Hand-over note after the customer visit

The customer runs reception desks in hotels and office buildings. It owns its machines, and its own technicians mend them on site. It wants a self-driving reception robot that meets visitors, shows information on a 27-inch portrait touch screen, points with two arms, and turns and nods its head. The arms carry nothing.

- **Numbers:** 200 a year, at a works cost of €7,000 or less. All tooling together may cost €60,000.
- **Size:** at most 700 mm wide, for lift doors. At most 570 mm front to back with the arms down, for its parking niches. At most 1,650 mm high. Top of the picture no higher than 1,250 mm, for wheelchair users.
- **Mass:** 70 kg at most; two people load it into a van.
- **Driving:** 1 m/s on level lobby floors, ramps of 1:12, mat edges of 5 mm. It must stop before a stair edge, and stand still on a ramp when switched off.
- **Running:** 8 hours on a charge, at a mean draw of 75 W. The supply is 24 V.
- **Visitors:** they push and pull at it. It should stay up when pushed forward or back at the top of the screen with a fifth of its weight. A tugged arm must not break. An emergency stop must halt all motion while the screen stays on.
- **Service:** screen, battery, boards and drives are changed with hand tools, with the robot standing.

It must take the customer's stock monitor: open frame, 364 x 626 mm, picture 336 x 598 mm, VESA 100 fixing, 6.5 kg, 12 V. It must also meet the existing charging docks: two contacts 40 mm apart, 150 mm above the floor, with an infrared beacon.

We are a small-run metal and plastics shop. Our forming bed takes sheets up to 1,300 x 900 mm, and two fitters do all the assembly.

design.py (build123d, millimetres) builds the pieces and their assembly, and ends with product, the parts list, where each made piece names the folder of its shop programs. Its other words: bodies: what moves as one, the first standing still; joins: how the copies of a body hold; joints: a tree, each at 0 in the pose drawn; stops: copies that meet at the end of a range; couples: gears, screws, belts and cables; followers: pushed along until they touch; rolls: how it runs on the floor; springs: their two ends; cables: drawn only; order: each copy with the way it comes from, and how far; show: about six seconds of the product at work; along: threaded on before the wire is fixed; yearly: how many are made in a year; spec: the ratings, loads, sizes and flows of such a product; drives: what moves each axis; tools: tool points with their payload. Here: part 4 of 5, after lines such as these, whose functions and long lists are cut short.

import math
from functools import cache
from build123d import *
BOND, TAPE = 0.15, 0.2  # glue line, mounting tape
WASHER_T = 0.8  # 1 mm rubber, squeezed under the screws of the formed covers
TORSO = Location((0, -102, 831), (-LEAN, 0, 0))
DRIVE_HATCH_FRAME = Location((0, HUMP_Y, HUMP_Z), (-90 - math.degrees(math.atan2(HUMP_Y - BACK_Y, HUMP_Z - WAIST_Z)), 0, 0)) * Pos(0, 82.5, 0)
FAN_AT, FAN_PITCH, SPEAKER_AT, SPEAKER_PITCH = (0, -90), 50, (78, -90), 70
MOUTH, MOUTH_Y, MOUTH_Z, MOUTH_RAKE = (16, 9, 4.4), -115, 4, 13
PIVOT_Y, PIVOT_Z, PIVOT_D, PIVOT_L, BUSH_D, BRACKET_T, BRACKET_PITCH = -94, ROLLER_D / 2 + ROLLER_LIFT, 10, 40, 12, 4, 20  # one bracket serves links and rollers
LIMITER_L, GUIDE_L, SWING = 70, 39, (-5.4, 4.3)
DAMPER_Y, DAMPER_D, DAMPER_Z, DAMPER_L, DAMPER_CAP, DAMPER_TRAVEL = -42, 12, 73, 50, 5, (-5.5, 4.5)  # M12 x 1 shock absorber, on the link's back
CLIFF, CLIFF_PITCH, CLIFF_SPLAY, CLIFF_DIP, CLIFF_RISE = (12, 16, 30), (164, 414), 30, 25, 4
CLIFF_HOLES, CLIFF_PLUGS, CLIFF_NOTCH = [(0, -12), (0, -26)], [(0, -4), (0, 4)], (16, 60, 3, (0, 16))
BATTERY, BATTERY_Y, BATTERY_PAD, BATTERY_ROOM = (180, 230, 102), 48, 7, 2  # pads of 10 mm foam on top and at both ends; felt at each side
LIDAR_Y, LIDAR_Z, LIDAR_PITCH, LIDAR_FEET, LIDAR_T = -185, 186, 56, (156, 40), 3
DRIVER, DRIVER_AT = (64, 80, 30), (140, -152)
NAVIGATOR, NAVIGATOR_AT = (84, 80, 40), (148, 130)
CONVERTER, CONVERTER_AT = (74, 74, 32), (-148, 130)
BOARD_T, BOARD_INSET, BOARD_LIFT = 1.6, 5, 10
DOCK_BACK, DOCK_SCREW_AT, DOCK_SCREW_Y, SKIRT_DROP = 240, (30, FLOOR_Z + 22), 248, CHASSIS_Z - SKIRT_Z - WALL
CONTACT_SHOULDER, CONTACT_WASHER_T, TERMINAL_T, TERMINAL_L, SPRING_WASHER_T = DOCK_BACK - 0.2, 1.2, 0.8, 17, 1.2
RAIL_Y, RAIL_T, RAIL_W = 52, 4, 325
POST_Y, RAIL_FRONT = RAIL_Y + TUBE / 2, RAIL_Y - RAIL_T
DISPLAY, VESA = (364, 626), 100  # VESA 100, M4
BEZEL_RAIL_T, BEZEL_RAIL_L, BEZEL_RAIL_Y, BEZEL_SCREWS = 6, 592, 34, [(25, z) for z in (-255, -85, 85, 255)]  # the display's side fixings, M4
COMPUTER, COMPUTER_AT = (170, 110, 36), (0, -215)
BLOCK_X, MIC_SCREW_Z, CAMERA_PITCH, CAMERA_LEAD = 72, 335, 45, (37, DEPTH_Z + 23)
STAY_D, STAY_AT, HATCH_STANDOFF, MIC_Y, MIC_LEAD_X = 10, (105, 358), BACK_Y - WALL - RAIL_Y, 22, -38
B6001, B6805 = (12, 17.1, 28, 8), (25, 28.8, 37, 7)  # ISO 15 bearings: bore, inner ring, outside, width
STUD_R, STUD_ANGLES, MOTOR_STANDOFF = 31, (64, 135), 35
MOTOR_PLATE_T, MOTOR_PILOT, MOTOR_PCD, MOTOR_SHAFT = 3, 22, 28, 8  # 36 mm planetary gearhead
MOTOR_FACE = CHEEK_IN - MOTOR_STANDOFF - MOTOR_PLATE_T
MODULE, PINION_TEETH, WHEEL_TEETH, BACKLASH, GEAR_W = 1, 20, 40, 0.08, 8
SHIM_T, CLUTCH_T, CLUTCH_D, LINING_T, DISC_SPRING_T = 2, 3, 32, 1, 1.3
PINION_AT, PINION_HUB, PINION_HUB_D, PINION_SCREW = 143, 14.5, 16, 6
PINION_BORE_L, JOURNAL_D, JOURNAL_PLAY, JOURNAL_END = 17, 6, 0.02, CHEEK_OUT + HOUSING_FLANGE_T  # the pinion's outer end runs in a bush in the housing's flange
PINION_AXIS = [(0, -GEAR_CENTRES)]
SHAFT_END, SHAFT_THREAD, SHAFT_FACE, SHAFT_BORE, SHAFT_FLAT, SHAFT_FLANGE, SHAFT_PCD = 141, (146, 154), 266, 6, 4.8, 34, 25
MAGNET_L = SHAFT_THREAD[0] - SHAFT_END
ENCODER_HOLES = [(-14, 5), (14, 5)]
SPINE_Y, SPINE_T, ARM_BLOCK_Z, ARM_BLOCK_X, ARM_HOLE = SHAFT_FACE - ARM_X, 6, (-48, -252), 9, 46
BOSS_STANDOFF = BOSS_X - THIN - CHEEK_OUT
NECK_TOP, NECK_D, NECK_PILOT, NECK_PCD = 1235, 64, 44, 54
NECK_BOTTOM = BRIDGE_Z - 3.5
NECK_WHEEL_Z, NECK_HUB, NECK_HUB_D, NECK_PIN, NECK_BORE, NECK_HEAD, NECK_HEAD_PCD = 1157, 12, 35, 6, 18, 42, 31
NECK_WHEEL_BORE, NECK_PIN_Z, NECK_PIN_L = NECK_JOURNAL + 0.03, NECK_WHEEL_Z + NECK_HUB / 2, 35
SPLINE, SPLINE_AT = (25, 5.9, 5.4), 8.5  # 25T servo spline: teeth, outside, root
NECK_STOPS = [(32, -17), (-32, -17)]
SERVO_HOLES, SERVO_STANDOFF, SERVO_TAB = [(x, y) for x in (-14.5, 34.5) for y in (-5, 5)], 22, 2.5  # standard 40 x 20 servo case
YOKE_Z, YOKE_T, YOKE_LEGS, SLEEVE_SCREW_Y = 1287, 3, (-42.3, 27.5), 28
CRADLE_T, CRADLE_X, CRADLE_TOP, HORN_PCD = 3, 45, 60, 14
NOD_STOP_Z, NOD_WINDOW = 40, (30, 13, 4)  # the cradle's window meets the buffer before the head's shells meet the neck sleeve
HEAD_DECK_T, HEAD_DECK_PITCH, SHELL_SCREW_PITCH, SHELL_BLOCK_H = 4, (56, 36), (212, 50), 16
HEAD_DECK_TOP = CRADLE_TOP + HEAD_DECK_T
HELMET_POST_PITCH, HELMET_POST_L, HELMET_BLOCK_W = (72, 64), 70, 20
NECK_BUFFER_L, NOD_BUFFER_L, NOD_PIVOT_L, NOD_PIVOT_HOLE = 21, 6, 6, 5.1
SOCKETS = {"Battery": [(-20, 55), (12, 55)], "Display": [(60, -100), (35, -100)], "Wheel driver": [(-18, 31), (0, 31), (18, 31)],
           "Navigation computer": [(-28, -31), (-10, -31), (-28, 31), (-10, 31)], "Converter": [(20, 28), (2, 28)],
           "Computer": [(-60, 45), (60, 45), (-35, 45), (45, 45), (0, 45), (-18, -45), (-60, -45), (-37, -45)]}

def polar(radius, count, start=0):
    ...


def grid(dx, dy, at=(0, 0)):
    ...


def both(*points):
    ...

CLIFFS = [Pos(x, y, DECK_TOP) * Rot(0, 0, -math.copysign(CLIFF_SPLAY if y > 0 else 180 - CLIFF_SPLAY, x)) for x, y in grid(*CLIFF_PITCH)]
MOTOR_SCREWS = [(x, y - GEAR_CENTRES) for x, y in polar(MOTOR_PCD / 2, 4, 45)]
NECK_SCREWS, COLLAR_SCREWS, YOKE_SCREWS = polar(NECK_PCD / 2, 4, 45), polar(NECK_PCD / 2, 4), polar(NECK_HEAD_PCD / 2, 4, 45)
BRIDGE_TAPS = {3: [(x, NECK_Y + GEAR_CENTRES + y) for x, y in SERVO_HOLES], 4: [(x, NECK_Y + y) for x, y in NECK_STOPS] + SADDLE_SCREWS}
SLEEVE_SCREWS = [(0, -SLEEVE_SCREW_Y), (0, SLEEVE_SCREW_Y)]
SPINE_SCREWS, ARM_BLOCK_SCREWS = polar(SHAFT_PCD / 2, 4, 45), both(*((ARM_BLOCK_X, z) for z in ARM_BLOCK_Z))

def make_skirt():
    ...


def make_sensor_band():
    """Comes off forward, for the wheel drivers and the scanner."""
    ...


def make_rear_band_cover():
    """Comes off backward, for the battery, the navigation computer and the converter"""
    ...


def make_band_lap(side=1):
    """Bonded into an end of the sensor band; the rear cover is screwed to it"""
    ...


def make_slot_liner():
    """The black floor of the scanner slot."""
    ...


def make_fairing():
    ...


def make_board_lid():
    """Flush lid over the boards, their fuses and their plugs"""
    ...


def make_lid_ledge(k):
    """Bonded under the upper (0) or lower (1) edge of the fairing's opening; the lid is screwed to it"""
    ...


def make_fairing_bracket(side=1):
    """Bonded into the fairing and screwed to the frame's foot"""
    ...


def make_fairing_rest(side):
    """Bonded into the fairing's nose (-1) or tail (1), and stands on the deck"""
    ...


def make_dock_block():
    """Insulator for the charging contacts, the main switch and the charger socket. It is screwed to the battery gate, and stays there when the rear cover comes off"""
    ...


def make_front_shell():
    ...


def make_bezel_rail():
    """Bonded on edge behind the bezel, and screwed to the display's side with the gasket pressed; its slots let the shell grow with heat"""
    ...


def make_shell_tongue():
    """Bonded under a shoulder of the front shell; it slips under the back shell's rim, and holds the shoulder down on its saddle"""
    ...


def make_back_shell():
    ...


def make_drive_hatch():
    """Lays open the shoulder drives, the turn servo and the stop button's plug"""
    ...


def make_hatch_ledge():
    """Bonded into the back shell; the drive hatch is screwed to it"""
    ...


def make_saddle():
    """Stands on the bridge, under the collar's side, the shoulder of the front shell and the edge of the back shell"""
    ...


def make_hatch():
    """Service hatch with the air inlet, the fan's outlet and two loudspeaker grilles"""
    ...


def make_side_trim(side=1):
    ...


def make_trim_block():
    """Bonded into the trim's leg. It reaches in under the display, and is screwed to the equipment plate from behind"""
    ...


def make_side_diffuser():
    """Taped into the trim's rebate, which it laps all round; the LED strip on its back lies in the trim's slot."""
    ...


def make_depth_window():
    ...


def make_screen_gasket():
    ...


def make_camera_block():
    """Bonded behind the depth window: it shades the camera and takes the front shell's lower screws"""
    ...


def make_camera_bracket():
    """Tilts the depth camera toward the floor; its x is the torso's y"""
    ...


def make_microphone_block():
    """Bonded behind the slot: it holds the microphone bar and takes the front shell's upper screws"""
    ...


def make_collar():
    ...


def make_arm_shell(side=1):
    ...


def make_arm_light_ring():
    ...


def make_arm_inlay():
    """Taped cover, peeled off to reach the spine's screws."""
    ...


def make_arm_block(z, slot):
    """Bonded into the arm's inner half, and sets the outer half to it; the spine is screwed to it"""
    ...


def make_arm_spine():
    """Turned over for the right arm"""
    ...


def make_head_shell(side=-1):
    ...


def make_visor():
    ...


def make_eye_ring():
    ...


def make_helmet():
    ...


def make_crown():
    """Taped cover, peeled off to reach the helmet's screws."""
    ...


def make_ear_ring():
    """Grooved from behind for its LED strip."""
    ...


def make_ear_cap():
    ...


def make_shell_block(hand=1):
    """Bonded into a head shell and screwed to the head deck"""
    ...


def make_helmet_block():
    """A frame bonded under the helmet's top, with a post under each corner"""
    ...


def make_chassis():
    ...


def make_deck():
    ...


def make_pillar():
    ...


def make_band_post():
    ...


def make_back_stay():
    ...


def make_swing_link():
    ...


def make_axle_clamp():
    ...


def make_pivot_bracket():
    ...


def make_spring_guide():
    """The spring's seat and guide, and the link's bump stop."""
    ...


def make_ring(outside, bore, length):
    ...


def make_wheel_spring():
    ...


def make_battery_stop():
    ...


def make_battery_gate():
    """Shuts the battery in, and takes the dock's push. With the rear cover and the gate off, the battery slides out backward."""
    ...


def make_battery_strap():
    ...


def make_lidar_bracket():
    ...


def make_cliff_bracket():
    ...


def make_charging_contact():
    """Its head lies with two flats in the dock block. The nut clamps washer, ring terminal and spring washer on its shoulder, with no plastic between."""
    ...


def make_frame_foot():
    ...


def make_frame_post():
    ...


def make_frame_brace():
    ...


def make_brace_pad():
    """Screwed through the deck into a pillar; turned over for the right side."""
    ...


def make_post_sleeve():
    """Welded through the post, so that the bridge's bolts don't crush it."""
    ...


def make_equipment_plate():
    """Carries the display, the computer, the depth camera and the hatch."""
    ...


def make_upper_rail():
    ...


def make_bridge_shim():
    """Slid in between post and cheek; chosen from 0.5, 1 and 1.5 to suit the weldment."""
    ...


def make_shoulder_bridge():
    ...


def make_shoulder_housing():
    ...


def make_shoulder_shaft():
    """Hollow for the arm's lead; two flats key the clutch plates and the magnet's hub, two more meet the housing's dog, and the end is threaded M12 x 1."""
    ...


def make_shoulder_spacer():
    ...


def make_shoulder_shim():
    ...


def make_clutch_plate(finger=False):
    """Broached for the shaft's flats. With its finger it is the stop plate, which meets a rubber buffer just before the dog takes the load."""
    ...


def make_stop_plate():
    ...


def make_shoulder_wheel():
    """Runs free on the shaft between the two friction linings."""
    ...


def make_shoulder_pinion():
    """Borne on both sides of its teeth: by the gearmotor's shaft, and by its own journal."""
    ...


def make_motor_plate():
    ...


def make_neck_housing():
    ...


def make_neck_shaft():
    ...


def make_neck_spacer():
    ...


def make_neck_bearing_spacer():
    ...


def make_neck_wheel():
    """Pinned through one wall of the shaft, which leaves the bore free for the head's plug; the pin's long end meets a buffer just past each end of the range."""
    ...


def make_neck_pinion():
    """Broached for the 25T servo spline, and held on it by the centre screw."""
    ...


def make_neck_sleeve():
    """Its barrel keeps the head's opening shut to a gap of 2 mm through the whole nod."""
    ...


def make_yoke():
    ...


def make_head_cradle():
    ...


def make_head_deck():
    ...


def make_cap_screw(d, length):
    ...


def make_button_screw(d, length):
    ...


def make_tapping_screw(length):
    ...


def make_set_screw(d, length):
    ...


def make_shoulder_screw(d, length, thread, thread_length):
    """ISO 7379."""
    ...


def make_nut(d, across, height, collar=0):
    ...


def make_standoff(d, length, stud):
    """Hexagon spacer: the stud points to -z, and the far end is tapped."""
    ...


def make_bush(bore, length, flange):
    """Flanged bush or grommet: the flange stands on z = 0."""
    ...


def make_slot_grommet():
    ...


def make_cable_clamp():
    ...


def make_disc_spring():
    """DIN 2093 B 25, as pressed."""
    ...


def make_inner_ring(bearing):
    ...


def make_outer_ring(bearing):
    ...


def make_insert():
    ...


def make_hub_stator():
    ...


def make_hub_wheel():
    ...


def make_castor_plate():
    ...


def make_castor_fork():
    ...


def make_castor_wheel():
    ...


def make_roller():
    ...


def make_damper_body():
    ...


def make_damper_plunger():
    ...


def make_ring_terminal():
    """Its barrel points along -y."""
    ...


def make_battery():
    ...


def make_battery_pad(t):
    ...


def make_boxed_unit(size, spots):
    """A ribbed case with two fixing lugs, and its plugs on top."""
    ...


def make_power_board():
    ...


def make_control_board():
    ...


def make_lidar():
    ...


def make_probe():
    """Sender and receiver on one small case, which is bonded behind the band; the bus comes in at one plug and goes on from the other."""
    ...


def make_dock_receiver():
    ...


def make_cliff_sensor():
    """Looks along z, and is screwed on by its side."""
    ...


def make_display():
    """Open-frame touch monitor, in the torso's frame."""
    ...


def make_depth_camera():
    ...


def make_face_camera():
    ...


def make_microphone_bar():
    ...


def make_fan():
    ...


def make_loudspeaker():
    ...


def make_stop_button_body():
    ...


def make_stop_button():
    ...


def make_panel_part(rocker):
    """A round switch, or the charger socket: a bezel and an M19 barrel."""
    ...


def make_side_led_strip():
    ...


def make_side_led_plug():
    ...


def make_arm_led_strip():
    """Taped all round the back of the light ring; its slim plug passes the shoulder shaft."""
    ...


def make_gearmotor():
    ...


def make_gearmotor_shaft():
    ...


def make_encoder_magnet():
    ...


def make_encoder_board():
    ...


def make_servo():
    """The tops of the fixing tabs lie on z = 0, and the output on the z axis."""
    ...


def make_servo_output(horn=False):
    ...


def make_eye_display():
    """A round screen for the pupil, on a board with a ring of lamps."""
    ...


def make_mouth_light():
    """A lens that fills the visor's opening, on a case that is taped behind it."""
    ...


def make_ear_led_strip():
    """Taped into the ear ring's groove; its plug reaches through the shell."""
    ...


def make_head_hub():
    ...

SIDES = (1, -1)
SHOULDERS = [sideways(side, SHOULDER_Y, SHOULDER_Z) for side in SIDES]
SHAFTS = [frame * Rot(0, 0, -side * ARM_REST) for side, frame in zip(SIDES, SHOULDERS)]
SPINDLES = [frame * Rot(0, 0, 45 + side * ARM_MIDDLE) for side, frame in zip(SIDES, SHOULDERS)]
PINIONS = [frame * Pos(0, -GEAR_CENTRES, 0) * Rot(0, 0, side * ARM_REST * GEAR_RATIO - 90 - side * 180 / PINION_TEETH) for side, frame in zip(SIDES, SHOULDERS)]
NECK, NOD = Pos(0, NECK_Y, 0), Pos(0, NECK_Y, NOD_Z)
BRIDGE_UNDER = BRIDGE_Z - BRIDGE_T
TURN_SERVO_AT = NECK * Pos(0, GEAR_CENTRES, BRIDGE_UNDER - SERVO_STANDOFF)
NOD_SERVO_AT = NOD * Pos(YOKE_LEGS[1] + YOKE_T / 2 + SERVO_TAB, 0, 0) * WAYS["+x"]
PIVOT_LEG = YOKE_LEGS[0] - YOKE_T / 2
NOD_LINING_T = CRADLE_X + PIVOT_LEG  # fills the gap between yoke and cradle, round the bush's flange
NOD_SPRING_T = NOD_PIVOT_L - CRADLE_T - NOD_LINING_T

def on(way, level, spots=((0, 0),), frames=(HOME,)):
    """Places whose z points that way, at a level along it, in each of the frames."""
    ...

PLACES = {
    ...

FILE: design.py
    "Encoder screw": on("+z", MOTOR_FACE + MOTOR_PLATE_T + 2.5, ENCODER_HOLES, SHOULDERS),
    "Shoulder gearmotor": on("+z", MOTOR_FACE, PINION_AXIS, SHOULDERS),
    "Motor screw": on("+z", MOTOR_FACE + MOTOR_PLATE_T, MOTOR_SCREWS, SHOULDERS),
    "Gearmotor shaft": on("+z", MOTOR_FACE, frames=PINIONS),
    "Shoulder pinion": on("+z", PINION_AT, frames=PINIONS),
    "Pinion bush": on("+z", JOURNAL_END, PINION_AXIS, SHOULDERS),
    "Pinion set screw": on("+x", MOTOR_SHAFT / 2 + 4, [(0, PINION_AT + PINION_SCREW)], PINIONS),
    "Arm spine": [SHAFTS[0] * Pos(0, 0, SHAFT_FACE), SHAFTS[1] * Pos(0, 0, SHAFT_FACE + SPINE_T) * Rot(0, 180, 0)],
    "Spine grommet": on("+z", SHAFT_FACE + SPINE_T, frames=SHAFTS),
    "Spine screw": on("+z", SHAFT_FACE + SPINE_T, SPINE_SCREWS, SPINDLES),
    "Arm block screw": on("+z", SHAFT_FACE + SPINE_T, ARM_BLOCK_SCREWS, SHAFTS),
    # neck and head
    **dict.fromkeys(["Neck bearing inner", "Neck bearing outer"], [NECK * Pos(0, 0, z) for z in (NECK_BOTTOM, NECK_TOP - B6805[3])]),
    "Neck screw": on("-z", BRIDGE_UNDER, NECK_SCREWS, [NECK]),
    "Neck spacer": on("-z", NECK_BOTTOM, frames=[NECK]),
    "Neck bearing spacer": on("+z", NECK_BOTTOM + B6805[3], frames=[NECK]),
    "Neck wheel": on("+z", NECK_WHEEL_Z, frames=[NECK]),
    "Neck pin": on("-y", -NECK_BORE / 2, [(0, NECK_PIN_Z)], [NECK]),
    "Neck buffer": on("-z", BRIDGE_UNDER, NECK_STOPS, [NECK]),
    "Neck stop screw": on("-z", BRIDGE_UNDER - NECK_BUFFER_L, NECK_STOPS, [NECK]),
    "Servo standoff": on("-z", BRIDGE_UNDER, BRIDGE_TAPS[3]),
    "Servo screw": on("-z", -SERVO_TAB, SERVO_HOLES, [TURN_SERVO_AT]) + on("+z", 0, SERVO_HOLES, [NOD_SERVO_AT]),
    "Neck pinion": [TURN_SERVO_AT * Pos(0, 0, SPLINE_AT) * Rot(0, 0, 180 / PINION_TEETH)],
    "Turn servo": [TURN_SERVO_AT],
    "Turn servo output": [TURN_SERVO_AT * Rot(0, 0, 180 / PINION_TEETH)],
    "Pinion washer": on("+z", GEAR_W + 10, frames=[TURN_SERVO_AT]),
    "Pinion screw": on("+z", GEAR_W + 11, frames=[TURN_SERVO_AT]),
    "Neck sleeve": on("+z", YOKE_Z, frames=[NECK]),
    "Sleeve screw": on("+z", YOKE_Z + YOKE_T, SLEEVE_SCREWS, [NECK]),
    "Yoke screw": on("+z", YOKE_Z + YOKE_T, YOKE_SCREWS, [NECK]),
    "Horn screw": on("+x", CRADLE_X + CRADLE_T, polar(HORN_PCD / 2, 4), [NOD]),
    "Nod bush": on("+x", -CRADLE_X, frames=[NOD]),
    "Nod lining": on("+x", -CRADLE_X, frames=[NOD]),
    "Nod spring": on("-x", -CRADLE_X - CRADLE_T, frames=[NOD]),
    "Nod pivot": on("-x", PIVOT_LEG - NOD_PIVOT_L, frames=[NOD]),
    "Nod buffer": on("-x", PIVOT_LEG, [(0, NOD_STOP_Z)], [NOD]),
    "Nod stop screw": on("-x", PIVOT_LEG - NOD_BUFFER_L, [(0, NOD_STOP_Z)], [NOD]),
    "Nod pivot nut": on("+x", PIVOT_LEG + YOKE_T, frames=[NOD]),
    "Nod stop nut": on("+x", PIVOT_LEG + YOKE_T, [(0, NOD_STOP_Z)], [NOD]),
    "Head light controller": on("-z", CRADLE_TOP - CRADLE_T, frames=[NOD]),
    "Mouth light": [NOD * Pos(0, MOUTH_Y + BOND, MOUTH_Z)],
    "Head deck": on("+z", CRADLE_TOP, frames=[NOD]),
    "Head deck screw": on("+z", HEAD_DECK_TOP, grid(*HEAD_DECK_PITCH), [NOD]),
    "Shell screw": on("+z", HEAD_DECK_TOP + SHELL_BLOCK_H, grid(*SHELL_SCREW_PITCH), [NOD]),
    "Helmet standoff": on("+z", HEAD_DECK_TOP, grid(*HELMET_POST_PITCH), [NOD]),
    "Helmet screw": on("+z", HEAD_DECK_TOP + HELMET_POST_L + 4, grid(*HELMET_POST_PITCH), [NOD]),
}


def placed(name, piece):
    return [place * piece for place in PLACES[name]]


if __name__ == "__main__":
    assembly = Compound(children=[
        *placed("Chassis", make_chassis()),  # Chassis
        *placed("Deck", make_deck()),  # Deck
        *placed("Pillar", make_pillar()),  # Pillar
        *placed("Band post", make_band_post()),  # Band post
        *placed("Swing link", make_swing_link()),  # Swing link
        *placed("Axle clamp", make_axle_clamp()),  # Axle clamp
        *placed("Pivot bracket", make_pivot_bracket()),  # Pivot bracket
        *placed("Spring guide", make_spring_guide()),  # Spring guide
        *placed("Wheel spring", make_wheel_spring()),  # Wheel spring
        *placed("Battery stop", make_battery_stop()),  # Battery stop
        *placed("Battery gate", make_battery_gate()),  # Battery gate
        *placed("Battery strap", make_battery_strap()),  # Battery strap
        *placed("Lidar bracket", make_lidar_bracket()),  # Lidar bracket
        *placed("Cliff bracket", make_cliff_bracket()),  # Cliff bracket
        *placed("Charging contact", make_charging_contact()),  # Charging contact
        *placed("Dock block", make_dock_block()),  # Dock block
        *placed("Power board", make_power_board()),  # Power board
        *placed("Control board", make_control_board()),  # Control board
        *placed("Skirt", make_skirt()),  # Skirt
        *placed("Sensor band", make_sensor_band()),  # Sensor band
        *placed("Rear band cover", make_rear_band_cover()),  # Rear band cover
        *placed("Left band lap", make_band_lap(1)),  # Left band lap
        *placed("Right band lap", make_band_lap(-1)),  # Right band lap
        *placed("Slot liner", make_slot_liner()),  # Slot liner
        *placed("Fairing", make_fairing()),  # Fairing
        *placed("Left fairing bracket", make_fairing_bracket(1)),  # Left fairing bracket
        *placed("Right fairing bracket", make_fairing_bracket(-1)),  # Right fairing bracket
        *placed("Front fairing rest", make_fairing_rest(-1)),  # Front fairing rest
        *placed("Rear fairing rest", make_fairing_rest(1)),  # Rear fairing rest
        *placed("Board lid", make_board_lid()),  # Board lid
        *placed("Upper lid ledge", make_lid_ledge(0)),  # Upper lid ledge
        *placed("Lower lid ledge", make_lid_ledge(1)),  # Lower lid ledge
        *placed("Frame foot", make_frame_foot()),  # Frame foot
        *placed("Frame post", make_frame_post()),  # Frame post
        *placed("Frame brace", make_frame_brace()),  # Frame brace
        *placed("Brace pad", make_brace_pad()),  # Brace pad
        *placed("Post sleeve", make_post_sleeve()),  # Post sleeve
        *placed("Equipment plate", make_equipment_plate()),  # Equipment plate
        *placed("Upper rail", make_upper_rail()),  # Upper rail
        *placed("Back stay", make_back_stay()),  # Back stay
        *placed("Shoulder bridge", make_shoulder_bridge()),  # Shoulder bridge
        *placed("Bridge shim", make_bridge_shim()),  # Bridge shim
        *placed("Saddle", make_saddle()),  # Saddle
        *placed("Front shell", make_front_shell()),  # Front shell
        *placed("Bezel rail", make_bezel_rail()),  # Bezel rail
        *placed("Shell tongue", make_shell_tongue()),  # Shell tongue
        *placed("Back shell", make_back_shell()),  # Back shell
        *placed("Hatch", make_hatch()),  # Hatch
        *placed("Drive hatch", make_drive_hatch()),  # Drive hatch
        *placed("Hatch ledge", make_hatch_ledge()),  # Hatch ledge
        *placed("Left trim", make_side_trim(1)),  # Left trim
        *placed("Right trim", make_side_trim(-1)),  # Right trim
        *placed("Trim block", make_trim_block()),  # Trim block
        *placed("Side diffuser", make_side_diffuser()),  # Side diffuser
        *placed("Depth window", make_depth_window()),  # Depth window
        *placed("Screen gasket", make_screen_gasket()),  # Screen gasket
        *placed("Camera block", make_camera_block()),  # Camera block
        *placed("Camera bracket", make_camera_bracket()),  # Camera bracket
        *placed("Microphone block", make_microphone_block()),  # Microphone block
        *placed("Collar", make_collar()),  # Collar
        *placed("Shoulder housing", make_shoulder_housing()),  # Shoulder housing
        *placed("Shoulder shaft", make_shoulder_shaft()),  # Shoulder shaft
        *placed("Shoulder spacer", make_shoulder_spacer()),  # Shoulder spacer
        *placed("Shoulder shim", make_shoulder_shim()),  # Shoulder shim
        *placed("Stop plate", make_stop_plate()),  # Stop plate
        *placed("Clutch plate", make_clutch_plate()),  # Clutch plate
        *placed("Shoulder wheel", make_shoulder_wheel()),  # Shoulder wheel
        *placed("Shoulder pinion", make_shoulder_pinion()),  # Shoulder pinion
        *placed("Motor plate", make_motor_plate()),  # Motor plate
        *placed("Arm outer shell", make_arm_shell(1)),  # Arm outer shell
        *placed("Arm inner shell", make_arm_shell(-1)),  # Arm inner shell
        *placed("Arm light ring", make_arm_light_ring()),  # Arm light ring
        *placed("Arm inlay", make_arm_inlay()),  # Arm inlay
        *placed("Upper arm block", make_arm_block(ARM_BLOCK_Z[0], 80)),  # Upper arm block
        *placed("Lower arm block", make_arm_block(ARM_BLOCK_Z[1], 54)),  # Lower arm block
        *placed("Arm spine", make_arm_spine()),  # Arm spine
        *placed("Neck housing", make_neck_housing()),  # Neck housing
        *placed("Neck shaft", make_neck_shaft()),  # Neck shaft
        *placed("Neck spacer", make_neck_spacer()),  # Neck spacer
        *placed("Neck bearing spacer", make_neck_bearing_spacer()),  # Neck bearing spacer
        *placed("Neck wheel", make_neck_wheel()),  # Neck wheel
        *placed("Neck pinion", make_neck_pinion()),  # Neck pinion
        *placed("Neck sleeve", make_neck_sleeve()),  # Neck sleeve
        *placed("Yoke", make_yoke()),  # Yoke
        *placed("Head cradle", make_head_cradle()),  # Head cradle
        *placed("Head deck", make_head_deck()),  # Head deck
        *placed("Face shell", make_head_shell(-1)),  # Face shell
        *placed("Rear head shell", make_head_shell(1)),  # Rear head shell
        *placed("Left shell block", make_shell_block(1)),  # Left shell block
        *placed("Right shell block", make_shell_block(-1)),  # Right shell block
        *placed("Visor", make_visor()),  # Visor
        *placed("Eye ring", make_eye_ring()),  # Eye ring
        *placed("Ear ring", make_ear_ring()),  # Ear ring
        *placed("Ear cap", make_ear_cap()),  # Ear cap
        *placed("Helmet", make_helmet()),  # Helmet
        *placed("Helmet block", make_helmet_block()),  # Helmet block
        *placed("Crown", make_crown()),  # Crown
        *placed("Hub stator", make_hub_stator()),  # Hub stator
        *placed("Hub wheel", make_hub_wheel()),  # Hub wheel
        *placed("Castor plate", make_castor_plate()),  # Castor plate
        *placed("Castor fork", make_castor_fork()),  # Castor fork
        *placed("Castor wheel", make_castor_wheel()),  # Castor wheel
        *placed("Anti-tip roller", make_roller()),  # Anti-tip roller
        *placed("Damper body", make_damper_body()),  # Damper body
        *placed("Damper plunger", make_damper_plunger()),  # Damper plunger
        *placed("Damper nut", make_nut(DAMPER_D, 14, 4)),  # Damper nut
        *placed("Link bush", make_bush(PIVOT_D, 9, 18)),  # Link bush
        *placed("Pivot bolt", make_shoulder_screw(PIVOT_D, PIVOT_L, 8, 13)),  # Pivot bolt
        *placed("Pivot nut", make_nut(8, 13, 6.8, 2.4)),  # Pivot nut
        *placed("Droop limiter", make_shoulder_screw(8, LIMITER_L, 6, 11)),  # Droop limiter
        *placed("Battery", make_battery()),  # Battery
        *placed("Battery pad", make_battery_pad(BATTERY_PAD)),  # Battery pad
        *placed("Battery guide", make_battery_pad(BATTERY_ROOM)),  # Battery guide
        *placed("Rail grommet", make_bush(12, RAIL_T, 19)),  # Rail grommet
        *placed("Shoulder grommet", make_bush(7, MOTOR_PLATE_T, 14)),  # Shoulder grommet
        *placed("Boss washer", make_ring(9, 4.2, WASHER_T)),  # Boss washer
        *placed("Bezel washer", make_ring(9, 4.3, WASHER_T)),  # Bezel washer
        *placed("Collar washer", make_ring(7, 3.2, WASHER_T)),  # Collar washer
        *placed("Lid washer", make_ring(9, 4.2, WASHER_T)),  # Lid washer
        *placed("Lid insert", make_insert()),  # Lid insert
        *placed("Seam washer", make_ring(9, 4.2, WASHER_T)),  # Seam washer
        *placed("Seam insert", make_insert()),  # Seam insert
        *placed("Dock insert", make_insert()),  # Dock insert
        *placed("Hatch insert", make_insert()),  # Hatch insert
        *placed("Trim insert", make_insert()),  # Trim insert
        *placed("Fairing washer", make_ring(12, 4.3, 1)),  # Fairing washer
        *placed("Bracket washer", make_ring(10, 5.3, 1)),  # Bracket washer
        *placed("Spine grommet", make_bush(10, 4, 15)),  # Spine grommet
        *placed("Slot grommet", make_slot_grommet()),  # Slot grommet
        *placed("Cable clamp", make_cable_clamp()),  # Cable clamp
        *placed("Wheel driver", make_boxed_unit(DRIVER, SOCKETS["Wheel driver"])),  # Wheel driver
        *placed("Navigation computer", make_boxed_unit(NAVIGATOR, SOCKETS["Navigation computer"])),  # Navigation computer
        *placed("Converter", make_boxed_unit(CONVERTER, SOCKETS["Converter"])),  # Converter
        *placed("Lidar scanner", make_lidar()),  # Lidar scanner
        *placed("Ultrasonic probe", make_probe()),  # Ultrasonic probe
        *placed("Dock receiver", make_dock_receiver()),  # Dock receiver
        *placed("Cliff sensor", make_cliff_sensor()),  # Cliff sensor
        *placed("Contact washer", make_ring(15, 5.3, CONTACT_WASHER_T)),  # Contact washer
        *placed("Ring terminal", make_ring_terminal()),  # Ring terminal
        *placed("Contact spring washer", make_ring(11, 5.3, SPRING_WASHER_T)),  # Contact spring washer
        *placed("Contact nut", make_nut(5, 8, 4.7, 1.5)),  # Contact nut
        *placed("Main switch", make_panel_part(True)),  # Main switch
        *placed("Charger socket", make_panel_part(False)),  # Charger socket
        *placed("Panel nut", make_nut(19, 22, 3)),  # Panel nut
        *placed("Foot nut", make_nut(8, 13, 6.8, 2.4)),  # Foot nut
        *placed("Bridge nut", make_nut(6, 10, 5.2, 1.8)),  # Bridge nut
        *placed("Display", make_display()),  # Display
        *placed("Computer", make_boxed_unit(COMPUTER, SOCKETS["Computer"])),  # Computer
        *placed("Depth camera", make_depth_camera()),  # Depth camera
        *placed("Face camera", make_face_camera()),  # Face camera
        *placed("Microphone bar", make_microphone_bar()),  # Microphone bar
        *placed("Insert", make_insert()),  # Insert
        *placed("Fan", make_fan()),  # Fan
        *placed("Loudspeaker", make_loudspeaker()),  # Loudspeaker
        *placed("Stop button body", make_stop_button_body()),  # Stop button body
        *placed("Stop button", make_stop_button()),  # Stop button
        *placed("Stop button nut", make_nut(22, 27, 5)),  # Stop button nut
        *placed("Brake release button", make_panel_part(True)),  # Brake release button
        *placed("Side LED strip", make_side_led_strip()),  # Side LED strip
        *placed("Side LED plug", make_side_led_plug()),  # Side LED plug
        *placed("Arm LED strip", make_arm_led_strip()),  # Arm LED strip
        *placed("Shoulder bearing inner", make_inner_ring(B6001)),  # Shoulder bearing inner
        *placed("Shoulder bearing outer", make_outer_ring(B6001)),  # Shoulder bearing outer
        *placed("Friction lining", make_ring(CLUTCH_D, 12.4, LINING_T)),  # Friction lining
        *placed("Disc spring", make_disc_spring()),  # Disc spring
        *placed("Clutch nut", make_nut(12, 18, 6)),  # Clutch nut
        *placed("Encoder magnet", make_encoder_magnet()),  # Encoder magnet
        *placed("Magnet set screw", make_set_screw(3, 4)),  # Magnet set screw
        *placed("Shoulder encoder", make_encoder_board()),  # Shoulder encoder
        *placed("Shoulder gearmotor", make_gearmotor()),  # Shoulder gearmotor
        *placed("Gearmotor shaft", make_gearmotor_shaft()),  # Gearmotor shaft
        *placed("Pinion set screw", make_set_screw(4, 5)),  # Pinion set screw
        *placed("Pinion bush", make_bush(JOURNAL_D, 7, 12)),  # Pinion bush
        *placed("Shoulder buffer", make_ring(12, 8.1, MOTOR_STANDOFF)),  # Shoulder buffer
        *placed("Neck bearing inner", make_inner_ring(B6805)),  # Neck bearing inner
        *placed("Neck bearing outer", make_outer_ring(B6805)),  # Neck bearing outer
        *placed("Neck buffer", make_ring(10, 4.2, NECK_BUFFER_L)),  # Neck buffer
        *placed("Nod buffer", make_ring(8, 4.2, NOD_BUFFER_L)),  # Nod buffer
        *placed("Turn servo", make_servo()),  # Turn servo
        *placed("Turn servo output", make_servo_output()),  # Turn servo output
        *placed("Nod servo", make_servo()),  # Nod servo
        *placed("Nod servo horn", make_servo_output(horn=True)),  # Nod servo horn
        *placed("Nod bush", make_bush(6, CRADLE_T, 12)),  # Nod bush
        *placed("Nod lining", make_ring(24, 12.4, NOD_LINING_T)),  # Nod lining
        *placed("Nod spring", make_ring(12.5, 6.2, NOD_SPRING_T)),  # Nod spring
        *placed("Nod pivot", make_shoulder_screw(6, NOD_PIVOT_L, 5, 9.5)),  # Nod pivot
        *placed("Nod pivot nut", make_nut(5, 8, 4.7, 1.5)),  # Nod pivot nut
        *placed("Nod stop nut", make_nut(4, 7, 3.2, 1.8)),  # Nod stop nut
        *placed("Neck pin", make_ring(NECK_PIN, 3.3, NECK_PIN_L)),  # Neck pin
        *placed("Pinion washer", make_ring(9, 3.2, 1)),  # Pinion washer
        *placed("Eye display", make_eye_display()),  # Eye display
        *placed("Mouth light", make_mouth_light()),  # Mouth light
        *placed("Ear LED strip", make_ear_led_strip()),  # Ear LED strip
        *placed("Head light controller", make_head_hub()),  # Head light controller
        *placed("Skirt standoff", make_standoff(5, SKIRT_DROP, 12)),  # Skirt standoff
        *placed("Board standoff", make_standoff(3, BOARD_LIFT, 6)),  # Board standoff
        *placed("Hatch standoff", make_standoff(4, HATCH_STANDOFF, 6)),  # Hatch standoff
        *placed("Motor standoff", make_standoff(4, MOTOR_STANDOFF, 12)),  # Motor standoff
        *placed("Boss standoff", make_standoff(4, BOSS_STANDOFF, 6)),  # Boss standoff
        *placed("Servo standoff", make_standoff(3, SERVO_STANDOFF, 4)),  # Servo standoff
        *placed("Helmet standoff", make_standoff(4, HELMET_POST_L, 6)),  # Helmet standoff
        *placed("Castor screw", make_button_screw(5, 8)),  # Castor screw
        *placed("Bracket screw", make_cap_screw(5, 10)),  # Bracket screw
        *placed("Clamp screw", make_cap_screw(5, 35)),  # Clamp screw
        *placed("Cliff screw", make_cap_screw(4, 8)),  # Cliff screw
        *placed("Cliff sensor screw", make_cap_screw(3, 8)),  # Cliff sensor screw
        *placed("Strap screw", make_cap_screw(5, 8)),  # Strap screw
        *placed("Gate screw", make_cap_screw(5, 10)),  # Gate screw
        *placed("Pillar screw", make_cap_screw(6, 16)),  # Pillar screw
        *placed("Unit screw", make_cap_screw(4, 8)),  # Unit screw
        *placed("Lidar foot screw", make_cap_screw(4, 8)),  # Lidar foot screw
        *placed("Lidar screw", make_cap_screw(3, 8)),  # Lidar screw
        *placed("Skirt screw", make_button_screw(5, 12)),  # Skirt screw
        *placed("Band screw", make_button_screw(5, 12)),  # Band screw
        *placed("Seam screw", make_button_screw(4, 10)),  # Seam screw
        *placed("Dock screw", make_button_screw(4, 12)),  # Dock screw
        *placed("Board screw", make_cap_screw(3, 8)),  # Board screw
        *placed("Foot bolt", make_button_screw(8, 25)),  # Foot bolt
        *placed("Brace screw", make_cap_screw(6, 25)),  # Brace screw
        *placed("Fairing screw", make_cap_screw(4, 30)),  # Fairing screw
        *placed("Lid screw", make_button_screw(4, 10)),  # Lid screw
        *placed("Display screw", make_cap_screw(4, 10)),  # Display screw
        *placed("Bezel screw", make_button_screw(4, 12)),  # Bezel screw
        *placed("Camera screw", make_cap_screw(3, 8)),  # Camera screw
        *placed("Camera bracket screw", make_cap_screw(4, 8)),  # Camera bracket screw
        *placed("Saddle screw", make_cap_screw(4, 10)),  # Saddle screw
        *placed("Front screw", make_cap_screw(4, 10)),  # Front screw
        *placed("Stay screw", make_cap_screw(4, 10)),  # Stay screw
        *placed("Cover screw", make_button_screw(4, 12)),  # Cover screw
        *placed("Drive hatch screw", make_button_screw(4, 12)),  # Drive hatch screw
        *placed("Fitting screw", make_button_screw(4, 12)),  # Fitting screw
        *placed("Boss screw", make_button_screw(4, 10)),  # Boss screw
        *placed("Trim screw", make_cap_screw(4, 10)),  # Trim screw
        *placed("Bridge bolt", make_cap_screw(6, 40)),  # Bridge bolt
        *placed("Motor screw", make_cap_screw(3, 8)),  # Motor screw
        *placed("Motor plate screw", make_cap_screw(4, 10)),  # Motor plate screw
        *placed("Encoder screw", make_button_screw(3, 6)),  # Encoder screw
        *placed("Spine screw", make_cap_screw(4, 12)),  # Spine screw
        *placed("Neck screw", make_button_screw(4, 12)),  # Neck screw
        *placed("Neck stop screw", make_cap_screw(4, 25)),  # Neck stop screw
        *placed("Servo screw", make_cap_screw(3, 8)),  # Servo screw
        *placed("Pinion screw", make_button_screw(3, 12)),  # Pinion screw
        *placed("Collar screw", make_button_screw(3, 8)),  # Collar screw
        *placed("Yoke screw", make_cap_screw(4, 10)),  # Yoke screw
        *placed("Horn screw", make_button_screw(3, 6)),  # Horn screw
        *placed("Nod stop screw", make_cap_screw(4, 16)),  # Nod stop screw
        *placed("Head deck screw", make_cap_screw(3, 8)),  # Head deck screw
        *placed("Shell screw", make_cap_screw(3, 20)),  # Shell screw
        *placed("Helmet screw", make_cap_screw(4, 10)),  # Helmet screw
        *placed("Arm block screw", make_tapping_screw(13)),  # Arm block screw
        *placed("Sleeve screw", make_tapping_screw(13)),  # Sleeve screw
    ])


# ======== The product
STEEL, ALU, SHEET_ALU, POM = "mild steel S235", "aluminium 6061-T6", "aluminium 5052-H32", "acetal (POM)"
WHITE, SILVER, BLACK, ZINC = "white paint", "#b9bcc0 paint", "black paint", "zinc steel"
PRINTED, SMOKED, GLOW = "black plastic", "#08090c plastic", "#6fd0ff plastic"
HUB_MOTOR = "5.5-inch brushless hub motor 24 V 100 W, 3 N m, peak 8 N m, with tyre, Hall sensors, 1024-line encoder and spring-applied brake of 3 N m"
CASTOR = "swivel castor 63 mm, polyurethane, 50 kg"
DAMPER = "miniature shock absorber M12 x 1, stroke 10, self-returning, with plastic cap"
GEARMOTOR = "brushless servo motor 36 mm, 24 V 15 W, with 51:1 gearhead, 2.2 N m, and RS485 driver"
TURN_SERVO = "RS485 bus servo 24 V, 0.8 N m, stall 2.5 N m, with absolute encoder"
NOD_SERVO = "RS485 bus servo 24 V, 2 N m, stall 5 N m, with absolute encoder and disc horn"
STOP_BUTTON = "emergency stop button 22 mm, latching, two break contacts"
SIDE_LED = "side-bending blue LED strip 4 mm, 12 V 2 W, with a plug at each end"
THREAD_PITCH = {3: 0.5, 4: 0.7, 5: 0.8, 6: 1, 8: 1.25, 12: 1, 19: 1, 22: 1}
NAMES = ("left", "right")


def thread(d, start, end, spots=((0, 0),), male=False, way="+z"):
    return [{"male": male, "d": d, "pitch": THREAD_PITCH[d], "from": list(a.position), "to": list(b.position)} for a, b in zip(on(way, start, spots), on(way, end, spots))]


def made(name, material, finish):
    return {name: {"folder": name.lower().replace(" ", "_"), "material": material, "finish": finish}}


def unit(name, finish, grams, threads=None):
    return {"bought": name, "finish": finish, "grams": grams, **({"threads": threads} if threads else {})}


def standoff(d, length, stud):
    return unit(f"hexagon standoff M{d} x {length:g}, male-female", ZINC, round(d * d * length / 50), thread(d, 0, -stud, male=True) + thread(d, length, length - 2.5 * d))


DISPLAY_THREADS = thread(4, RAIL_FRONT, RAIL_FRONT - 10, grid(VESA, VESA), way="+y") + [
    t for side in SIDES for t in thread(4, side * DISPLAY[0] / 2, side * (DISPLAY[0] / 2 - 9), BEZEL_SCREWS, way="+x")]
PIECES = {
    **made("Chassis", STEEL, BLACK),
    **made("Deck", ALU, "black anodised aluminium"),
    **made("Pillar", ALU, "black anodised aluminium"),
    **made("Band post", ALU, "aluminium"),
    **made("Swing link", ALU, "aluminium"),
    **made("Axle clamp", ALU, "aluminium"),
    **made("Pivot bracket", STEEL, ZINC),
    **made("Spring guide", POM, "black plastic"),
    **made("Wheel spring", "spring steel", "steel"),
    **made("Battery stop", STEEL, BLACK),
    **made("Battery gate", STEEL, BLACK),
    **made("Battery strap", STEEL, BLACK),
    **made("Lidar bracket", SHEET_ALU, "aluminium"),
    **made("Cliff bracket", SHEET_ALU, "aluminium"),
    **made("Charging contact", "brass C360", "nickel"),
    **made("Dock block", "ABS", PRINTED),
    **made("Power board", "FR4", "green plastic"),
    **made("Control board", "FR4", "green plastic"),
    **made("Skirt", "ABS", "#9b9b99 paint"),
    **made("Sensor band", "ABS", WHITE),
    **made("Rear band cover", "ABS", WHITE),
    **made("Left band lap", "ABS", PRINTED),
    **made("Right band lap", "ABS", PRINTED),
    **made("Slot liner", "ABS", "black plastic"),
    **made("Fairing", "ABS", WHITE),
    **made("Left fairing bracket", "ABS", PRINTED),
    **made("Right fairing bracket", "ABS", PRINTED),
    **made("Front fairing rest", "ABS", PRINTED),
    **made("Rear fairing rest", "ABS", PRINTED),
    **made("Board lid", "ABS", WHITE),
    **made("Upper lid ledge", "ABS", PRINTED),
    **made("Lower lid ledge", "ABS", PRINTED),
    **made("Frame foot", STEEL, BLACK),
    **made("Frame post", STEEL, BLACK),
    **made("Frame brace", STEEL, BLACK),
    **made("Brace pad", STEEL, BLACK),
    **made("Post sleeve", STEEL, BLACK),
    **made("Equipment plate", STEEL, BLACK),
    **made("Upper rail", STEEL, BLACK),
    **made("Back stay", ALU, "aluminium"),
    **made("Shoulder bridge", SHEET_ALU, "aluminium"),
    **made("Bridge shim", SHEET_ALU, "aluminium"),
    **made("Saddle", "ABS", PRINTED),
    **made("Front shell", "ABS", WHITE),
    **made("Bezel rail", "ABS", "black plastic"),
    **made("Shell tongue", "ABS", PRINTED),
    **made("Back shell", "ABS", WHITE),
    **made("Hatch", "ABS", WHITE),
    **made("Drive hatch", "ABS", WHITE),
    **made("Hatch ledge", "ABS", PRINTED),
    **made("Left trim", "ABS", SILVER),
    **made("Right trim", "ABS", SILVER),
    **made("Trim block", "ABS", PRINTED),
    **made("Side diffuser", "acrylic", GLOW),
    **made("Depth window", "acrylic", SMOKED),
    **made("Screen gasket", "foam", "black foam"),
    **made("Camera block", "ABS", PRINTED),
    **made("Camera bracket", SHEET_ALU, "aluminium"),
    **made("Microphone block", "ABS", PRINTED),
    **made("Collar", "ABS", SILVER),
    **made("Shoulder housing", ALU, "aluminium"),
    **made("Shoulder shaft", "alloy steel 42CrMo4", "blackened steel"),
    **made("Shoulder spacer", ALU, "aluminium"),
    **made("Shoulder shim", ALU, "aluminium"),
    **made("Stop plate", "stainless steel 304", "stainless steel"),
    **made("Clutch plate", "stainless steel 304", "stainless steel"),
    **made("Shoulder wheel", "brass C360", "brass"),
    **made("Shoulder pinion", "steel C45", "blackened steel"),
    **made("Motor plate", STEEL, ZINC),
    **made("Arm outer shell", "ABS", WHITE),
    **made("Arm inner shell", "ABS", WHITE),
    **made("Arm light ring", "PA12", GLOW),
    **made("Arm inlay", "PA12", SILVER),
    **made("Upper arm block", "ABS", PRINTED),
    **made("Lower arm block", "ABS", PRINTED),
    **made("Arm spine", ALU, "aluminium"),
    **made("Neck housing", ALU, "aluminium"),
    **made("Neck shaft", ALU, "aluminium"),
    **made("Neck spacer", ALU, "aluminium"),
    **made("Neck bearing spacer", ALU, "aluminium"),
    **made("Neck wheel", ALU, "aluminium"),
    **made("Neck pinion", "brass C360", "brass"),
    **made("Neck sleeve", "PA12", SILVER),
    **made("Yoke", STEEL, ZINC),
    **made("Head cradle", SHEET_ALU, "aluminium"),
    **made("Head deck", SHEET_ALU, "aluminium"),
    **made("Face shell", "ABS", WHITE),
    **made("Rear head shell", "ABS", WHITE),
    **made("Left shell block", "ABS", PRINTED),
    **made("Right shell block", "ABS", PRINTED),
    **made("Visor", "acrylic", SMOKED),
    **made("Eye ring", "acrylic", GLOW),
    **made("Ear ring", "PA12", GLOW),
    **made("Ear cap", "PA12", SILVER),
    **made("Helmet", "ABS", WHITE),
    **made("Helmet block", "ABS", PRINTED),
    **made("Crown", "PA12", SILVER),
    "Hub stator": unit(HUB_MOTOR, "steel", 1600),
    "Hub wheel": unit(HUB_MOTOR, "black plastic", 1300),
    "Castor plate": unit(CASTOR, ZINC, 100),
    "Castor fork": unit(CASTOR, ZINC, 110),
    "Castor wheel": unit(CASTOR, "grey plastic", 90),
    "Anti-tip roller": unit("polyamide wheel 65 x 25, plain bore 10, hub 31, 80 kg", "black plastic", 55),
    "Damper body": unit(DAMPER, "blackened steel", 30, thread(DAMPER_D, DAMPER_Z, DAMPER_Z + DAMPER_L, male=True)),
    "Damper plunger": unit(DAMPER, "steel", 3),
    "Damper nut": unit("lock nut M12 x 1, 14 across, 4 high", ZINC, 2, thread(DAMPER_D, 0, 4)),
    "Link bush": unit("flanged plain bush 10 x 12 x 10", "bronze", 4),
    "Pivot bolt": unit("shoulder screw ISO 7379 10 x 40, M8", "blackened steel", 40, thread(8, -PIVOT_L, -PIVOT_L - 13, male=True)),
    "Pivot nut": {"bought": "ISO7040 M8"},
    "Droop limiter": unit(f"shoulder screw ISO 7379 8 x {LIMITER_L}, M6, thread lock", "blackened steel", 35, thread(6, -LIMITER_L, -LIMITER_L - 11, male=True)),
    "Battery": unit("LiFePO4 battery 24 V 30 Ah with 40 A protection board, thermistor and RS485 monitor", "#28508c plastic", 7000),
    "Battery pad": {**unit("foam pad 80 x 25 x 10, pressed to 7", "black foam", 2), "material": "foam"},
    "Battery guide": {**unit("self-adhesive felt strip 80 x 25 x 2.5, pressed to 2", "grey felt", 1), "material": "felt"},
    "Rail grommet": {**unit("push-in cable grommet for a 14 mm hole", "black rubber", 0.3), "material": "rubber"},
    "Shoulder grommet": {**unit("push-in cable grommet for a 9 mm hole", "black rubber", 0.2), "material": "rubber"},
    "Boss washer": {**unit("rubber washer 9 x 4.2 x 1, pressed to 0.8", "black rubber", 0.1), "material": "rubber"},
    "Collar washer": {**unit("rubber washer 7 x 3.2 x 1, pressed to 0.8", "black rubber", 0.1), "material": "rubber"},
    "Lid washer": {**unit("rubber washer 9 x 4.2 x 1, pressed to 0.8", "black rubber", 0.1), "material": "rubber"},
    "Lid insert": {"bought": "INSERT M4x6"},
    "Seam washer": {**unit("rubber washer 9 x 4.2 x 1, pressed to 0.8", "black rubber", 0.1), "material": "rubber"},
    "Seam insert": {"bought": "INSERT M4x6"},
    "Dock insert": {"bought": "INSERT M4x6"},
    "Hatch insert": {"bought": "INSERT M4x6"},
    "Trim insert": {"bought": "INSERT M4x6"},
    "Fairing washer": unit("large washer ISO 7093 M4, 12 x 4.3 x 1", ZINC, 0.8),
    "Bracket washer": {"bought": "ISO7089 M5"},
    "Bezel washer": {"bought": "ISO7089 M4"},
    "Spine grommet": {**unit("push-in cable grommet for a 12 mm hole", "black rubber", 0.2), "material": "rubber"},
    "Slot grommet": {**unit("push-in oval cable grommet 80 x 30", "black rubber", 3), "material": "rubber"},
    "Cable clamp": unit("self-adhesive flat cable clamp 32 mm, with a sprung tongue", "grey plastic", 3),

    "Wheel driver": unit("brushless servo driver 24 V 15 A, RS485", "black anodised aluminium", 260),
    "Navigation computer": unit("fanless navigation computer 12 V 10 W, 8 GB, with nine-axis inertial sensor", "aluminium", 420),
    "Converter": unit("DC-DC converter 24 V to 12 V, 12 A", "aluminium", 290),
    "Lidar scanner": unit("2D lidar scanner 905 nm, 270 degrees, 20 m, 5 V 2 W", "black plastic", 190, thread(3, 0, 7, grid(LIDAR_PITCH, LIDAR_PITCH))),
    "Ultrasonic probe": unit("ultrasonic sensor 40 kHz, sender and receiver, 5 V, RS485", "dark grey plastic", 12),
    "Dock receiver": unit("infrared homing receiver for the dock's beacon, 5 V, RS485", "dark grey plastic", 8),
    "Cliff sensor": unit("time-of-flight cliff sensor, 2 degree beam, 2 m, 250 Hz, 5 V, RS485", "black plastic", 10, thread(3, CLIFF[0] / 2, -CLIFF[0] / 2, CLIFF_HOLES, way="+x")),
    "Contact washer": unit("large washer ISO 7093 M5, 15 x 5.3 x 1.2, nickel-plated brass", "nickel", 1.6),
    "Ring terminal": unit("crimp ring terminal DIN 46234 5-2.5, tinned copper", "nickel", 1.2),
    "Contact spring washer": unit("conical spring washer DIN 6796 M5, 11 x 5.3 x 1.2, pressed flat from 1.55", ZINC, 0.7),
    "Contact nut": {"bought": "ISO7040 M5"},
    "Main switch": unit("latching main switch 19 mm, 36 V 30 A", "stainless steel", 25, thread(19, 0, -18, male=True)),
    "Charger socket": unit("keyed charger socket 19 mm, two poles, 10 A, with a break contact", "stainless steel", 22, thread(19, 0, -18, male=True)),
    "Panel nut": unit("panel nut M19 x 1", "nickel", 4, thread(19, 0, 3)),
    "Foot nut": {"bought": "ISO7040 M8"},
    "Bridge nut": {"bought": "ISO7040 M6"},
    "Display": unit("27-inch open-frame touch monitor 12 V 28 W, VESA 100", "#101c44 plastic", 6500, DISPLAY_THREADS),
    "Computer": unit("interaction computer 12 V 15 W, 8 GB, with audio amplifier and Wi-Fi", "dark grey plastic", 800),
    "Depth camera": unit("depth camera, USB 5 V 2 W", "dark grey plastic", 75, thread(3, 0, 7, both((CAMERA_PITCH / 2, 0)))),
    "Face camera": unit("face camera 8 MP, USB 5 V", "black plastic", 6),
    "Microphone bar": unit("array of four microphones, USB 5 V", "black plastic", 12),
    "Insert": {"bought": "INSERT M4x6"},
    "Fan": unit("fan 60 x 15, 12 V 1 W", "black plastic", 35, thread(4, 0, 15, grid(FAN_PITCH, FAN_PITCH))),
    "Loudspeaker": unit("boxed loudspeaker 4 ohm 5 W", "black plastic", 130, thread(4, 0, 10, [(0, -SPEAKER_PITCH / 2), (0, SPEAKER_PITCH / 2)])),
    "Stop button body": unit(STOP_BUTTON, "yellow plastic", 35, thread(22, 0, -16, male=True)),
    "Stop button": unit(STOP_BUTTON, "red plastic", 12),
    "Stop button nut": unit("panel nut M22 x 1", "black plastic", 3, thread(22, 0, 5)),
    "Brake release button": unit("momentary push button 19 mm, 36 V 2 A", "stainless steel", 20, thread(19, 0, -18, male=True)),
    "Side LED strip": unit(SIDE_LED, "white plastic", 14),
    "Side LED plug": unit(SIDE_LED, "white plastic", 0.6),
    "Arm LED strip": unit("side-bending blue LED strip 5 mm, 12 V 2 W, with a 4.5 mm plug", "white plastic", 8),
    "Shoulder bearing inner": {"bought": "BEARING 6001"},
    "Shoulder bearing outer": {"bought": "BEARING 6001"},
    "Friction lining": unit("friction washer 32 x 12.4 x 1", "brown plastic", 1.3),
    "Disc spring": unit("disc spring DIN 2093 B 25 x 12.2 x 0.9, pressed to 1.3", "blackened steel", 3),
    "Clutch nut": {"bought": "ISO4035 M12x1, thread lock"},
    "Encoder magnet": unit("diametral ring magnet for the encoder, in a hub 18 x 10 x 5", "nickel", 5, thread(3, -9, -5, [(0, MAGNET_L / 2)], way="+y")),
    "Magnet set screw": {"bought": "ISO4026 M3x4, thread lock"},
    "Shoulder encoder": unit("off-axis magnetic absolute encoder, 14 bit, 5 V", "green plastic", 5),
    "Shoulder gearmotor": unit(GEARMOTOR, "steel", 400, thread(3, 0, -7, polar(MOTOR_PCD / 2, 4, 45))),
    "Gearmotor shaft": unit(GEARMOTOR, "steel", 13),
    "Pinion set screw": {"bought": "ISO4026 M4x5, thread lock"},
    "Pinion bush": unit("flanged plain bush 6 x 8 x 8, oil-filled bronze", "bronze", 2),
    "Shoulder buffer": {**unit("rubber sleeve 12 x 8 x 35", "black rubber", 3), "material": "rubber"},
    "Neck bearing inner": {"bought": "BEARING 6805"},
    "Neck bearing outer": {"bought": "BEARING 6805"},
    "Neck buffer": unit("rubber-sleeved steel spacer 10 x 4.2 x 21", "black plastic", 4),
    "Nod buffer": unit("rubber-sleeved steel spacer 8 x 4.2 x 6", "black plastic", 1),
    "Turn servo": unit(TURN_SERVO, "black plastic", 65),
    "Turn servo output": unit(TURN_SERVO, "steel", 3, thread(3, 12, 6)),
    "Nod servo": unit(NOD_SERVO, "black plastic", 80),
    "Nod servo horn": unit(NOD_SERVO, "aluminium", 6, thread(3, 13.5, 9, polar(HORN_PCD / 2, 4))),
    "Nod bush": unit("flanged plain bush 6 x 8 x 4", "bronze", 1),
    "Nod lining": unit("friction washer 24 x 12.4 x 1.2", "brown plastic", 0.8),
    "Nod spring": unit("pair of disc springs DIN 2093 C 12.5 x 6.2 x 0.35, one against the other, pressed to 0.8, on a steel washer 12 x 6.2 x 1", "blackened steel", 1.2),
    "Nod pivot": unit("shoulder screw 6 x 6, M5", "blackened steel", 4, thread(5, -NOD_PIVOT_L, -NOD_PIVOT_L - 9.5, male=True)),
    "Nod pivot nut": {"bought": "ISO7040 M5"},
    "Nod stop nut": {"bought": "ISO10511 M4"},
    "Neck pin": unit("coiled spring pin ISO 8748 6 x 35, 6.2 across before it is driven in", "blackened steel", 5),
    "Pinion washer": unit("heavy washer DIN 7349 M3, 9 x 3.2 x 1", ZINC, 0.4),
    "Eye display": unit("round eye display 1.1 inch with LED ring, 5 V", SMOKED, 10),
    "Mouth light": unit("red LED lamp with oval lens 16 x 9, 5 V 0.1 W", "#8a2430 plastic", 3),
    "Ear LED strip": unit("side-bending blue LED strip 4 mm, 12 V 0.6 W, with a 3.5 mm plug", "white plastic", 2),
    "Head light controller": unit("eye and light controller 24 V, with 12 V and 5 V outputs, RS485", "black plastic", 14),
    "Skirt standoff": standoff(5, SKIRT_DROP, 12),
    "Board standoff": standoff(3, BOARD_LIFT, 6),
    "Hatch standoff": standoff(4, HATCH_STANDOFF, 6),
    "Motor standoff": standoff(4, MOTOR_STANDOFF, 12),
    "Boss standoff": standoff(4, BOSS_STANDOFF, 6),
    "Servo standoff": standoff(3, SERVO_STANDOFF, 4),
    "Helmet standoff": standoff(4, HELMET_POST_L, 6),
    "Castor screw": {"bought": "ISO7380 M5x8, thread lock"},
    "Bracket screw": {"bought": "ISO4762 M5x10, thread lock"},
    "Clamp screw": {"bought": "ISO4762 M5x35, thread lock"},
    "Cliff screw": {"bought": "ISO4762 M4x8, thread lock"},
    "Cliff sensor screw": {"bought": "ISO4762 M3x8, thread lock"},
    "Strap screw": {"bought": "ISO4762 M5x8, thread lock"},
    "Gate screw": {"bought": "ISO4762 M5x10, thread lock"},
    "Pillar screw": {"bought": "ISO4762 M6x16, thread lock"},
    "Unit screw": {"bought": "ISO4762 M4x8, thread lock"},
    "Lidar foot screw": {"bought": "ISO4762 M4x8"},
    "Lidar screw": {"bought": "ISO4762 M3x8"},
    "Skirt screw": {"bought": "ISO7380 M5x12"},
    "Band screw": {"bought": "ISO7380 M5x12"},
    "Seam screw": {"bought": "ISO7380 M4x10"},
    "Dock screw": {"bought": "ISO7380 M4x12"},
    "Board screw": {"bought": "ISO4762 M3x8"},
    "Foot bolt": {"bought": "ISO7380 M8x25"},
    "Brace screw": {"bought": "ISO4762 M6x25, thread lock"},
    "Fairing screw": {"bought": "ISO4762 M4x30"},
    "Lid screw": {"bought": "ISO7380 M4x10"},
    "Display screw": {"bought": "ISO4762 M4x10"},
    "Bezel screw": {"bought": "ISO7380 M4x12"},
    "Camera screw": {"bought": "ISO4762 M3x8"},
    "Camera bracket screw": {"bought": "ISO4762 M4x8, thread lock"},
    "Saddle screw": {"bought": "ISO4762 M4x10"},
    "Front screw": {"bought": "ISO4762 M4x10"},
    "Stay screw": {"bought": "ISO4762 M4x10"},
    "Cover screw": {"bought": "ISO7380 M4x12"},
    "Drive hatch screw": {"bought": "ISO7380 M4x12"},
    "Fitting screw": {"bought": "ISO7380 M4x12"},
    "Boss screw": {"bought": "ISO7380 M4x10"},
    "Trim screw": {"bought": "ISO4762 M4x10"},
    "Bridge bolt": {"bought": "ISO4762 M6x40"},
    "Motor screw": {"bought": "ISO4762 M3x8, thread lock"},
    "Motor plate screw": {"bought": "ISO4762 M4x10, thread lock"},
    "Encoder screw": {"bought": "ISO7380 M3x6"},
    "Spine screw": {"bought": "ISO4762 M4x12, thread lock"},
    "Neck screw": {"bought": "ISO7380 M4x12, thread lock"},
    "Neck stop screw": {"bought": "ISO4762 M4x25, thread lock"},
    "Servo screw": {"bought": "ISO4762 M3x8"},
    "Pinion screw": {"bought": "ISO7380 M3x12, thread lock"},
    "Collar screw": {"bought": "ISO7380 M3x8"},
    "Yoke screw": {"bought": "ISO4762 M4x10, thread lock"},
    "Horn screw": {"bought": "ISO7380 M3x6, thread lock"},
    "Nod stop screw": {"bought": "ISO4762 M4x16"},
    "Head deck screw": {"bought": "ISO4762 M3x8, thread lock"},
    "Shell screw": {"bought": "ISO4762 M3x20"},
    "Helmet screw": {"bought": "ISO4762 M4x10"},
    "Arm block screw": {"bought": "TAPPING 2.9x13"},
    "Sleeve screw": {"bought": "TAPPING 2.9x13"},
}


def every(*names):
    return [f"{name}-{k + 1}" for name in names for k in range(len(PLACES[name]))]


def half(k, *names):
    """The copies on the left (0) or the right (1)."""
    return [copy for name in names for copy in every(name)[k * len(PLACES[name]) // 2:(k + 1) * len(PLACES[name]) // 2]]


def toward(frame, way=(0, 0, 1)):
    return [round(v, 5) for v in (frame * Pos(*way)).position - frame.position]


def put(copies, way=None, travel=60):
    return {"put": [copies] if isinstance(copies, str) else copies, **({"from": list(way), "travel": travel} if way else {})}


def group(name, steps, way, travel):
    """Built on the bench, then put in as one."""
    return [{"group": name, "steps": steps}, put("@" + name, way, travel)]


UP, DOWN, FORE, AFT, LEFT, RIGHT = (0, 0, 1), (0, 0, -1), (0, -1, 0), (0, 1, 0), (1, 0, 0), (-1, 0, 0)
FRONT, BACK, ALONG, OFF_DRIVES = toward(TORSO, FORE), toward(TORSO, AFT), toward(TORSO, UP), toward(TORSO * DRIVE_HATCH_FRAME)


def wheel_steps(k):
    out, inward = (LEFT, RIGHT)[k], (RIGHT, LEFT)[k]
    bushes = half(k, "Link bush")
    return [put(half(k, "Pivot bracket"), DOWN), put(half(k, "Bracket washer"), DOWN), put(half(k, "Bracket screw"), DOWN),
            *group(f"{NAMES[k]} wheel set", [
                put(half(k, "Swing link")), put(bushes[0], LEFT), put(bushes[1], RIGHT), put(half(k, "Hub stator", "Hub wheel"), UP, 120),
                put(half(k, "Axle clamp"), UP, 90), put(half(k, "Clamp screw"), UP, 100), put(half(k, "Spring guide"), UP, 100), put(half(k, "Wheel spring"), UP, 100)], DOWN, 160),
            put(half(k, "Anti-tip roller"), DOWN), put(half(k, "Pivot bolt"), out, 130), put(half(k, "Pivot nut"), inward, 30), put(half(k, "Droop limiter"), UP, 110),
            put(half(k, "Damper body", "Damper plunger"), UP, 90), put(half(k, "Damper nut"), UP)]


def cliff_steps(k):
    screws = every("Cliff sensor screw")[2 * k:2 * k + 2]
    return group(f"cliff set {k + 1}", [put(f"Cliff bracket-{k + 1}"), put(f"Cliff sensor-{k + 1}", toward(CLIFFS[k], RIGHT)), put(screws, toward(CLIFFS[k], LEFT))], UP, 60)
